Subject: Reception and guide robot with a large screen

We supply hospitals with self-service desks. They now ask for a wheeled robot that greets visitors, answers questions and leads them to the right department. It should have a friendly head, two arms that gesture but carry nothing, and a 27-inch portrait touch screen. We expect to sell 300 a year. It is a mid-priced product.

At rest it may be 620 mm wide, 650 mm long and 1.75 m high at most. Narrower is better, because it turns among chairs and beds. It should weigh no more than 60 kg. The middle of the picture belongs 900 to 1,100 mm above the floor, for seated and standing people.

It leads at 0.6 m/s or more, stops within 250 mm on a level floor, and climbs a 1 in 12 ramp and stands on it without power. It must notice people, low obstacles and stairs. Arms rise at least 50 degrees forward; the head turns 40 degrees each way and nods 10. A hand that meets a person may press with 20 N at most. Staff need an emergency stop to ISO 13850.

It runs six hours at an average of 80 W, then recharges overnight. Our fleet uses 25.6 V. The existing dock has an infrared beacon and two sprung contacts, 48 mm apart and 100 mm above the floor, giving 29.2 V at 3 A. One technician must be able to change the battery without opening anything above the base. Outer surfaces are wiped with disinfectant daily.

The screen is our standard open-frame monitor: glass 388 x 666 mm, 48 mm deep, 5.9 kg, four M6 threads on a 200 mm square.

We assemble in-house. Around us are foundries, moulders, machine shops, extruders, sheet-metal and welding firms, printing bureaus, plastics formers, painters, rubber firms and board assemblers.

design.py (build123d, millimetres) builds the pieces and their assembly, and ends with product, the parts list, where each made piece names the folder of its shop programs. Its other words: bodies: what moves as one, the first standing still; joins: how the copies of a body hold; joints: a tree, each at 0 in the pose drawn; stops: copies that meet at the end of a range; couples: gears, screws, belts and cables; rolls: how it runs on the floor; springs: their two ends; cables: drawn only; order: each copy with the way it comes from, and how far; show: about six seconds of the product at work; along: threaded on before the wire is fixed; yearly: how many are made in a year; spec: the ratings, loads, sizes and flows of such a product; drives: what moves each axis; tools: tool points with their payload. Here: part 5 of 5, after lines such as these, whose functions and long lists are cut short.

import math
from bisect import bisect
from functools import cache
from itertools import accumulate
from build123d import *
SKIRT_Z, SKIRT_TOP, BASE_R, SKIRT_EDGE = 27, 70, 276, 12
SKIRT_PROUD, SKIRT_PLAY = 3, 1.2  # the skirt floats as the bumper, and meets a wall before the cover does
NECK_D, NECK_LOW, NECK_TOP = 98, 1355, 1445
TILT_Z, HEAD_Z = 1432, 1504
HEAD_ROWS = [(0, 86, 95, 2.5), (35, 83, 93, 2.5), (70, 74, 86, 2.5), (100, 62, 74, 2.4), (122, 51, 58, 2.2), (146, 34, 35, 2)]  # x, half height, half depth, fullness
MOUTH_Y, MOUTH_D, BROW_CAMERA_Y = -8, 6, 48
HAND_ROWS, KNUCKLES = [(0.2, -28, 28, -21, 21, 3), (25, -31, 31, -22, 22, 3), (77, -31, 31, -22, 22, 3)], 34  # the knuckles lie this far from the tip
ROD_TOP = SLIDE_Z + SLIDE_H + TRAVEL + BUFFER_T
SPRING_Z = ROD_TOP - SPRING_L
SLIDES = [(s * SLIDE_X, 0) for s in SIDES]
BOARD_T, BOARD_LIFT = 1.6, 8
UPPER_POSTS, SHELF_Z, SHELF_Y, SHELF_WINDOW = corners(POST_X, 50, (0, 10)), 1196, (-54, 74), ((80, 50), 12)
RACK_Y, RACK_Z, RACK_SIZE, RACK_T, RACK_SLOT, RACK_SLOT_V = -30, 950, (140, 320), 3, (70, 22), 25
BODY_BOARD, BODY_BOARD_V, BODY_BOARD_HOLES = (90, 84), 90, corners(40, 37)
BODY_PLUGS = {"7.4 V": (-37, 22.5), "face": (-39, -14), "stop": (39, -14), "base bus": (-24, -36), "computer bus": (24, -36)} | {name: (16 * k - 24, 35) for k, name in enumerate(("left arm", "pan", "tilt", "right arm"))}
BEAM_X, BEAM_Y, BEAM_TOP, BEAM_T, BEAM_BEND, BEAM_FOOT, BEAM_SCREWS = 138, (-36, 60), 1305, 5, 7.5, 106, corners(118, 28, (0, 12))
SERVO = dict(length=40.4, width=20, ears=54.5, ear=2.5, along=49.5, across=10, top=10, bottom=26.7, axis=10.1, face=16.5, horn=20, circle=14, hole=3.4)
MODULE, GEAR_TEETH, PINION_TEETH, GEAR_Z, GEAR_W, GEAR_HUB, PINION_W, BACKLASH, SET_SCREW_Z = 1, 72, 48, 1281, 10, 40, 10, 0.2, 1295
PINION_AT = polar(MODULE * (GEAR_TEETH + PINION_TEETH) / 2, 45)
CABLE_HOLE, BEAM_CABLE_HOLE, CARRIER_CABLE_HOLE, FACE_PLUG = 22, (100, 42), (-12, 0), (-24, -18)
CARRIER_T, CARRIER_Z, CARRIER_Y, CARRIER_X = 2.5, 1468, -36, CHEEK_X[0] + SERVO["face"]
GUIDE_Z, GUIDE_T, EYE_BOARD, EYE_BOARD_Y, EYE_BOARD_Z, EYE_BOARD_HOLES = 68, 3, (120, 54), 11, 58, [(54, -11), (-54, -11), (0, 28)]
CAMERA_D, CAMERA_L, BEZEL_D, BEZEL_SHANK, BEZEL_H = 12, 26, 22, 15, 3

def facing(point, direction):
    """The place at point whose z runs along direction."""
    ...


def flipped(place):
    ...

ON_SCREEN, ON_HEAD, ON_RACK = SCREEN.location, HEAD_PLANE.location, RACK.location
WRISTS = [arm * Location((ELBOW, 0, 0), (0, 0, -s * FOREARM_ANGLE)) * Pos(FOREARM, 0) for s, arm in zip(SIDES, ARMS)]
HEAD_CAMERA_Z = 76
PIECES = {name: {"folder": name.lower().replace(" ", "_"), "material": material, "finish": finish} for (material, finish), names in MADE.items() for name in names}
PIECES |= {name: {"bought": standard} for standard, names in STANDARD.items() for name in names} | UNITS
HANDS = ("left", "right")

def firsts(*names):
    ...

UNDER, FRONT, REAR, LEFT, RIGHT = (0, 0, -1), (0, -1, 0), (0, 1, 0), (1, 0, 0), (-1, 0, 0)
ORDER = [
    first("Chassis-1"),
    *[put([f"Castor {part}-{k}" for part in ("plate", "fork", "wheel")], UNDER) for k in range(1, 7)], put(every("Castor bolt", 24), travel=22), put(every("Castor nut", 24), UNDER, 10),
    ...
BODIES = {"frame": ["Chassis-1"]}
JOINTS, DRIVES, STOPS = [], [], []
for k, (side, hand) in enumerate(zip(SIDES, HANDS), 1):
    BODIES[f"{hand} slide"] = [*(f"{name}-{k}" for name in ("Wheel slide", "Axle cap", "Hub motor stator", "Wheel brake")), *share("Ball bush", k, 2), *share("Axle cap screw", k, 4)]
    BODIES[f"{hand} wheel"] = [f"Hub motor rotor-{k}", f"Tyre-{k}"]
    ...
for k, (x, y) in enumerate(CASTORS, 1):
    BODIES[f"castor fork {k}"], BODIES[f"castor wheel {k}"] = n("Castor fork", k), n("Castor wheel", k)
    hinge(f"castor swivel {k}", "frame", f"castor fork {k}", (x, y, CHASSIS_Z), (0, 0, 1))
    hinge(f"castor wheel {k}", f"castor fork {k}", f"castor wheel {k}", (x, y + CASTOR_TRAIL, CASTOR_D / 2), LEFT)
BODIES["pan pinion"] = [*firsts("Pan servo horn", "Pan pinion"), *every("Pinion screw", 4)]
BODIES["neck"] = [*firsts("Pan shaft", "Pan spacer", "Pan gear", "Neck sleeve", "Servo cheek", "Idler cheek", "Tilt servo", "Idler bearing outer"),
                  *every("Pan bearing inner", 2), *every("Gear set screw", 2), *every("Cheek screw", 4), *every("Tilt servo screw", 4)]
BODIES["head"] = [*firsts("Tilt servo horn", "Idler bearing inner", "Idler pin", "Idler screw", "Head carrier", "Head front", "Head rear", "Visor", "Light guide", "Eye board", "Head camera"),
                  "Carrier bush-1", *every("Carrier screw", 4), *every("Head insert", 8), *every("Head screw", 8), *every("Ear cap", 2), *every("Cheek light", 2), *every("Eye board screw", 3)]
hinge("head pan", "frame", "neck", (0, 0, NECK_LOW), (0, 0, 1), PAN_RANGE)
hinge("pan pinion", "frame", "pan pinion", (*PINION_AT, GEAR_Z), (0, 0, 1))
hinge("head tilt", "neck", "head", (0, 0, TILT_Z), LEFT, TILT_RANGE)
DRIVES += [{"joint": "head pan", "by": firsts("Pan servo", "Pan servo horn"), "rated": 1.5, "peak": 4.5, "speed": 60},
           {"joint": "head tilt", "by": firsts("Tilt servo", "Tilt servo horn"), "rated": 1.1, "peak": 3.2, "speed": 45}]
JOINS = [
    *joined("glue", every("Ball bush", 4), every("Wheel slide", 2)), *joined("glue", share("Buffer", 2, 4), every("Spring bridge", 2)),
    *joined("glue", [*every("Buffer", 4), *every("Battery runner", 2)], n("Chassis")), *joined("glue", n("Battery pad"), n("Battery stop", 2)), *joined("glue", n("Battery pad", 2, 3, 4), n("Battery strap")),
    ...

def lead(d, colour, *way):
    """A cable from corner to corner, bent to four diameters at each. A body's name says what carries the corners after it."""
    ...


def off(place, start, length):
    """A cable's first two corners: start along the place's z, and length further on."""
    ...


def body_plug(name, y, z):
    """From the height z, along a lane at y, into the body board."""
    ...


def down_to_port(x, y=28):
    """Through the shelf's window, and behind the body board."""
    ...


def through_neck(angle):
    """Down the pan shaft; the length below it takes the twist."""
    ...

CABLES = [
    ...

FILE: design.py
    lead(3, "black", (PINION_AT[0] + SERVO["length"] - SERVO["axis"], BEAM_CABLE_HOLE[1], BEAM_TOP + 24), (*BEAM_CABLE_HOLE, BEAM_TOP + 24), (*BEAM_CABLE_HOLE, SHELF_Z + 45), (45, BEAM_CABLE_HOLE[1], SHELF_Z + 40), (8, 12, SHELF_Z + 22), *body_plug("pan", 12, SHELF_Z - 30)),
    lead(3, "black", "neck", (0, 0, TILT_Z + SERVO["axis"] - SERVO["length"]), (0, 0, NECK_LOW + 36), *through_neck(0), *body_plug("tilt", 12, SHELF_Z)),
    lead(3, "black", "head", *off(ON_HEAD * flipped(Pos(0, BROW_CAMERA_Y, HEAD_CAMERA_Z)), CAMERA_L, 20), (*CARRIER_CABLE_HOLE, CARRIER_Z + 35), (*CARRIER_CABLE_HOLE, CARRIER_Z - 10), "neck", (-18, 18, TILT_Z - 15), *through_neck(120), *down_to_port(-15)),
    lead(4, "grey", "head", *off(ON_HEAD * facing((FACE_PLUG[0], EYE_BOARD_Y, EYE_BOARD_Z + BOARD_T + 2.5), (0, -1, 0)), EYE_BOARD[1] / 2 - 3, 30), (-20, -20, CARRIER_Z - 7), "neck", (-18, -16, TILT_Z - 20), *through_neck(240),
         (0, 0, SHELF_Z - 40), (0, 18, SHELF_Z - 90), (0, 18, RACK_Z + BODY_BOARD_V + BODY_PLUGS["face"][1]), *body_plug("face", 18, 0)[1:]),
]

product = {
    "name": "Reception and guide robot with a 27-inch screen",
    "yearly": 300,
    "pieces": PIECES,
    "bodies": BODIES,
    "joins": JOINS,
    "joints": JOINTS,
    "stops": STOPS,
    "couples": [{"follows": "pan pinion", "drive": "head pan", "ratio": -GEAR_TEETH / PINION_TEETH, "between": firsts("Pan pinion", "Pan gear")}],
    "springs": [{"copy": f"Suspension spring-{k}", "from": ["frame", [*at, ROD_TOP]], "to": [f"{hand} slide", [*at, SPRING_Z]]} for k, (hand, at) in enumerate(zip(HANDS, SLIDES), 1)],
    "rolls": {"along": list(FRONT), "wheels": [[f"{hand} wheel", f"Tyre-{k}"] for k, hand in enumerate(HANDS, 1)] + [[f"castor wheel {k}", f"Castor wheel-{k}"] for k in range(1, 7)]},
    "drives": DRIVES,
    "tools": [{"on": f"{hand.capitalize()} hand-1", "at": list((wrist * Pos(HAND_ROWS[-1][0], 0)).position), "payload_kg": 0} for hand, wrist in zip(HANDS, WRISTS)],  # they only gesture
    "cables": CABLES,
    "order": ORDER,
    "show": [
        {"move": {"roll": 350}, "seconds": 1.4},
        {"light": True, "move": {"head pan": 40, "head tilt": 12}, "seconds": 0.9},
        {"move": {"left shoulder": 60, "head tilt": -10}, "seconds": 1},
        {"move": {"left shoulder": -15, "right shoulder": 55, "head pan": -40}, "seconds": 1.4},
        {"move": {"left shoulder": 0, "right shoulder": 0, "head pan": 0, "head tilt": 0, "roll": 700}, "seconds": 1.3},
    ],
    "spec": {"size": [2 * (BASE_R + SKIRT_PROUD), None, HEAD_Z + HEAD_ROWS[0][1]], "grams": 53000, "volts": 25.6, "watts": 80, "run_hours": 6},
}
